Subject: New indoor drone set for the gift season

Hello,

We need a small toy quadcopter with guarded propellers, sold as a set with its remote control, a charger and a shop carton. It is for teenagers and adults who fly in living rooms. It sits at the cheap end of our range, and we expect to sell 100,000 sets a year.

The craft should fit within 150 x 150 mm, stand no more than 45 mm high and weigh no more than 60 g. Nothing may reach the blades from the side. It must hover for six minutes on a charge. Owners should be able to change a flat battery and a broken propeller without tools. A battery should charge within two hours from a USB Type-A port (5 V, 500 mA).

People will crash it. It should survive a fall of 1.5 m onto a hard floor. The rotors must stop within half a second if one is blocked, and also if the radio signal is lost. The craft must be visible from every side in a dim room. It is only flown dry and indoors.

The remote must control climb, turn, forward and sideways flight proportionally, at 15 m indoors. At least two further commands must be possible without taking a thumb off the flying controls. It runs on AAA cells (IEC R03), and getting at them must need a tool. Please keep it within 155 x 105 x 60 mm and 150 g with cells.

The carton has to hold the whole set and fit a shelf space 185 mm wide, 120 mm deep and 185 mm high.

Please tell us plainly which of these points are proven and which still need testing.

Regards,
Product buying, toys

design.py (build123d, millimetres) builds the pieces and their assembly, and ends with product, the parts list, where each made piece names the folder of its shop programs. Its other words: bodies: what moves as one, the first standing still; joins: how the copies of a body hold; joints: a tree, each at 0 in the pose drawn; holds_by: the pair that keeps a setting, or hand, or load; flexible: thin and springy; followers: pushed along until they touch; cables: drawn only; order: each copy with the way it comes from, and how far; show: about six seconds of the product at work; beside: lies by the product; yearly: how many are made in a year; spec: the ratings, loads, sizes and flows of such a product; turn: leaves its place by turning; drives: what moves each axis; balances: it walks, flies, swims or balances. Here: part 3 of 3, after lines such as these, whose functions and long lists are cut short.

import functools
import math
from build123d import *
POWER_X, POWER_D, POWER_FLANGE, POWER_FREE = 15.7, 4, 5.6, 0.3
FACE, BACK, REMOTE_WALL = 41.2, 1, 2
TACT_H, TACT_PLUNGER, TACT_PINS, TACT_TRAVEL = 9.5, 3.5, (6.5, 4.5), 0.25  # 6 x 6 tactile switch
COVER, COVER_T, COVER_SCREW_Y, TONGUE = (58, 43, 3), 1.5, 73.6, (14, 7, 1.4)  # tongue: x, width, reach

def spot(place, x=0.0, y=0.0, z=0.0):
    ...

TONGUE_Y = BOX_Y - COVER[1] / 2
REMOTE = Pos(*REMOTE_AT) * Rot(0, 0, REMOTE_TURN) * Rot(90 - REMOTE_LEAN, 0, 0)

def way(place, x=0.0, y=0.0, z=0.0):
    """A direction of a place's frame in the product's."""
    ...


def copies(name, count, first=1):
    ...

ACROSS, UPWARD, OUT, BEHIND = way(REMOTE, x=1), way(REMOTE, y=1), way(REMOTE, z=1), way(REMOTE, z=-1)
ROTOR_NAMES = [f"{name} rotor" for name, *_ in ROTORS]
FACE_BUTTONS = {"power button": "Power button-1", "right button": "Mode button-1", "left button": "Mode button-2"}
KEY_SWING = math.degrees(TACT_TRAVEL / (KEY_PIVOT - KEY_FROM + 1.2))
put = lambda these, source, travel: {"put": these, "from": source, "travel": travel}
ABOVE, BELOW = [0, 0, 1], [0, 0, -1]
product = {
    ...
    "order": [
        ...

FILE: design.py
        {"group": "remote", "steps": [
            {"put": ["Front shell-1"]},
            put(["Gloss panel-1"], OUT, 10),
            put(copies("Shoulder key", 2), BEHIND, 30),
            {"group": "controls", "steps": [
                {"put": ["Remote board-1"]},
                *[put([f"Key switch-{k}", f"Key plunger-{k}"], OUT, 8) for k in (1, 2)],
                *[put([f"Button switch-{k}", f"Button plunger-{k}"], OUT, 10) for k in (1, 2, 3)],
                *[put([f"Stick module-{k}", f"Stick yoke-{k}", f"Stick lever-{k}"], OUT, 15) for k in (1, 2)],
                put(["Indicator lamp-1"], OUT, 22),
                put(["Supply socket-1"], BEHIND, 10),
                put(copies("Stick dome", 2) + list(FACE_BUTTONS.values()), OUT, 20),
            ]},
            put(["@controls"], BEHIND, 50),
            put(copies("Short screw", 4), BEHIND, 25),
            put(copies("Thumb pad", 2), OUT, 12),
            put(["Supply plug-1"], BEHIND, 15),
            {"group": "back", "steps": [
                {"put": ["Rear shell-1"]},
                *[step for k, (plate, side) in enumerate((("Bridge contact-1", 1), ("Bridge contact-2", -1), ("Terminal contact-2", 1)), 1) for step in (
                    {"group": f"contact {k}", "steps": [{"put": [plate]}, put([f"Contact spring-{k}"], way(REMOTE, x=side), 10)]},
                    put([f"@contact {k}"], BEHIND, 20))],
                put(["Terminal contact-1"], BEHIND, 20),
            ]},
            put(["@back"], BEHIND, 40),
            put(copies("Case screw", 4), BEHIND, 35),
            put(copies("AAA cell", 3), BEHIND, 20),
            {"put": ["Battery cover-1"], "turn": {"at": spot(REMOTE, 0, TONGUE_Y, BACK + COVER_T), "axis": ACROSS, "angle": -12},
             "path": [[1.4 * u + 0.3 * b for u, b in zip(UPWARD, BEHIND)], [15 * b for b in BEHIND]]},
            put(["Short screw-5"], BEHIND, 15),
        ]},
        put(["@remote"], ABOVE, 180),
    ],
    "show": [
        {"move": {"power button": TACT_TRAVEL, "craft button": POWER_FREE + TACT_TRAVEL}, "seconds": 0.3},
        {"move": {"power button": 0, "craft button": 0}, "light": True, "seconds": 0.3},
        {"move": {"throttle": 22, **dict.fromkeys(ROTOR_NAMES, 720)}, "seconds": 1.4},
        {"move": {"pitch": 22, **dict(zip(ROTOR_NAMES, (1800, 2160, 2160, 1800)))}, "seconds": 1.2, "steady": True},
        {"move": {"pitch": 0, "bank": 20, **dict(zip(ROTOR_NAMES, (3240, 3600, 3240, 2880)))}, "seconds": 1.2, "steady": True},
        {"move": {"bank": 0, "throttle": 0, "yaw": -20, **dict(zip(ROTOR_NAMES, (4680, 4680, 4680, 3960)))}, "seconds": 1.2, "steady": True},
        {"move": {"yaw": 0, "right key": KEY_SWING, **dict(zip(ROTOR_NAMES, (5040, 5040, 5040, 4320)))}, "seconds": 0.3, "steady": True},
        {"move": {"right key": 0, "left button": TACT_TRAVEL, **dict(zip(ROTOR_NAMES, (5400, 5400, 5400, 4680)))}, "seconds": 0.3, "steady": True},
        {"move": {"left button": 0, **dict(zip(ROTOR_NAMES, (5580, 5580, 5580, 4860)))}, "seconds": 0.5},
    ],
    "beside": ["Carton-1", "USB charger-1", "Front shell-1"],
    "spec": {"grams": 49 + 135, "volts": 3.7, "watts": 16, "run_hours": 0.1},
}
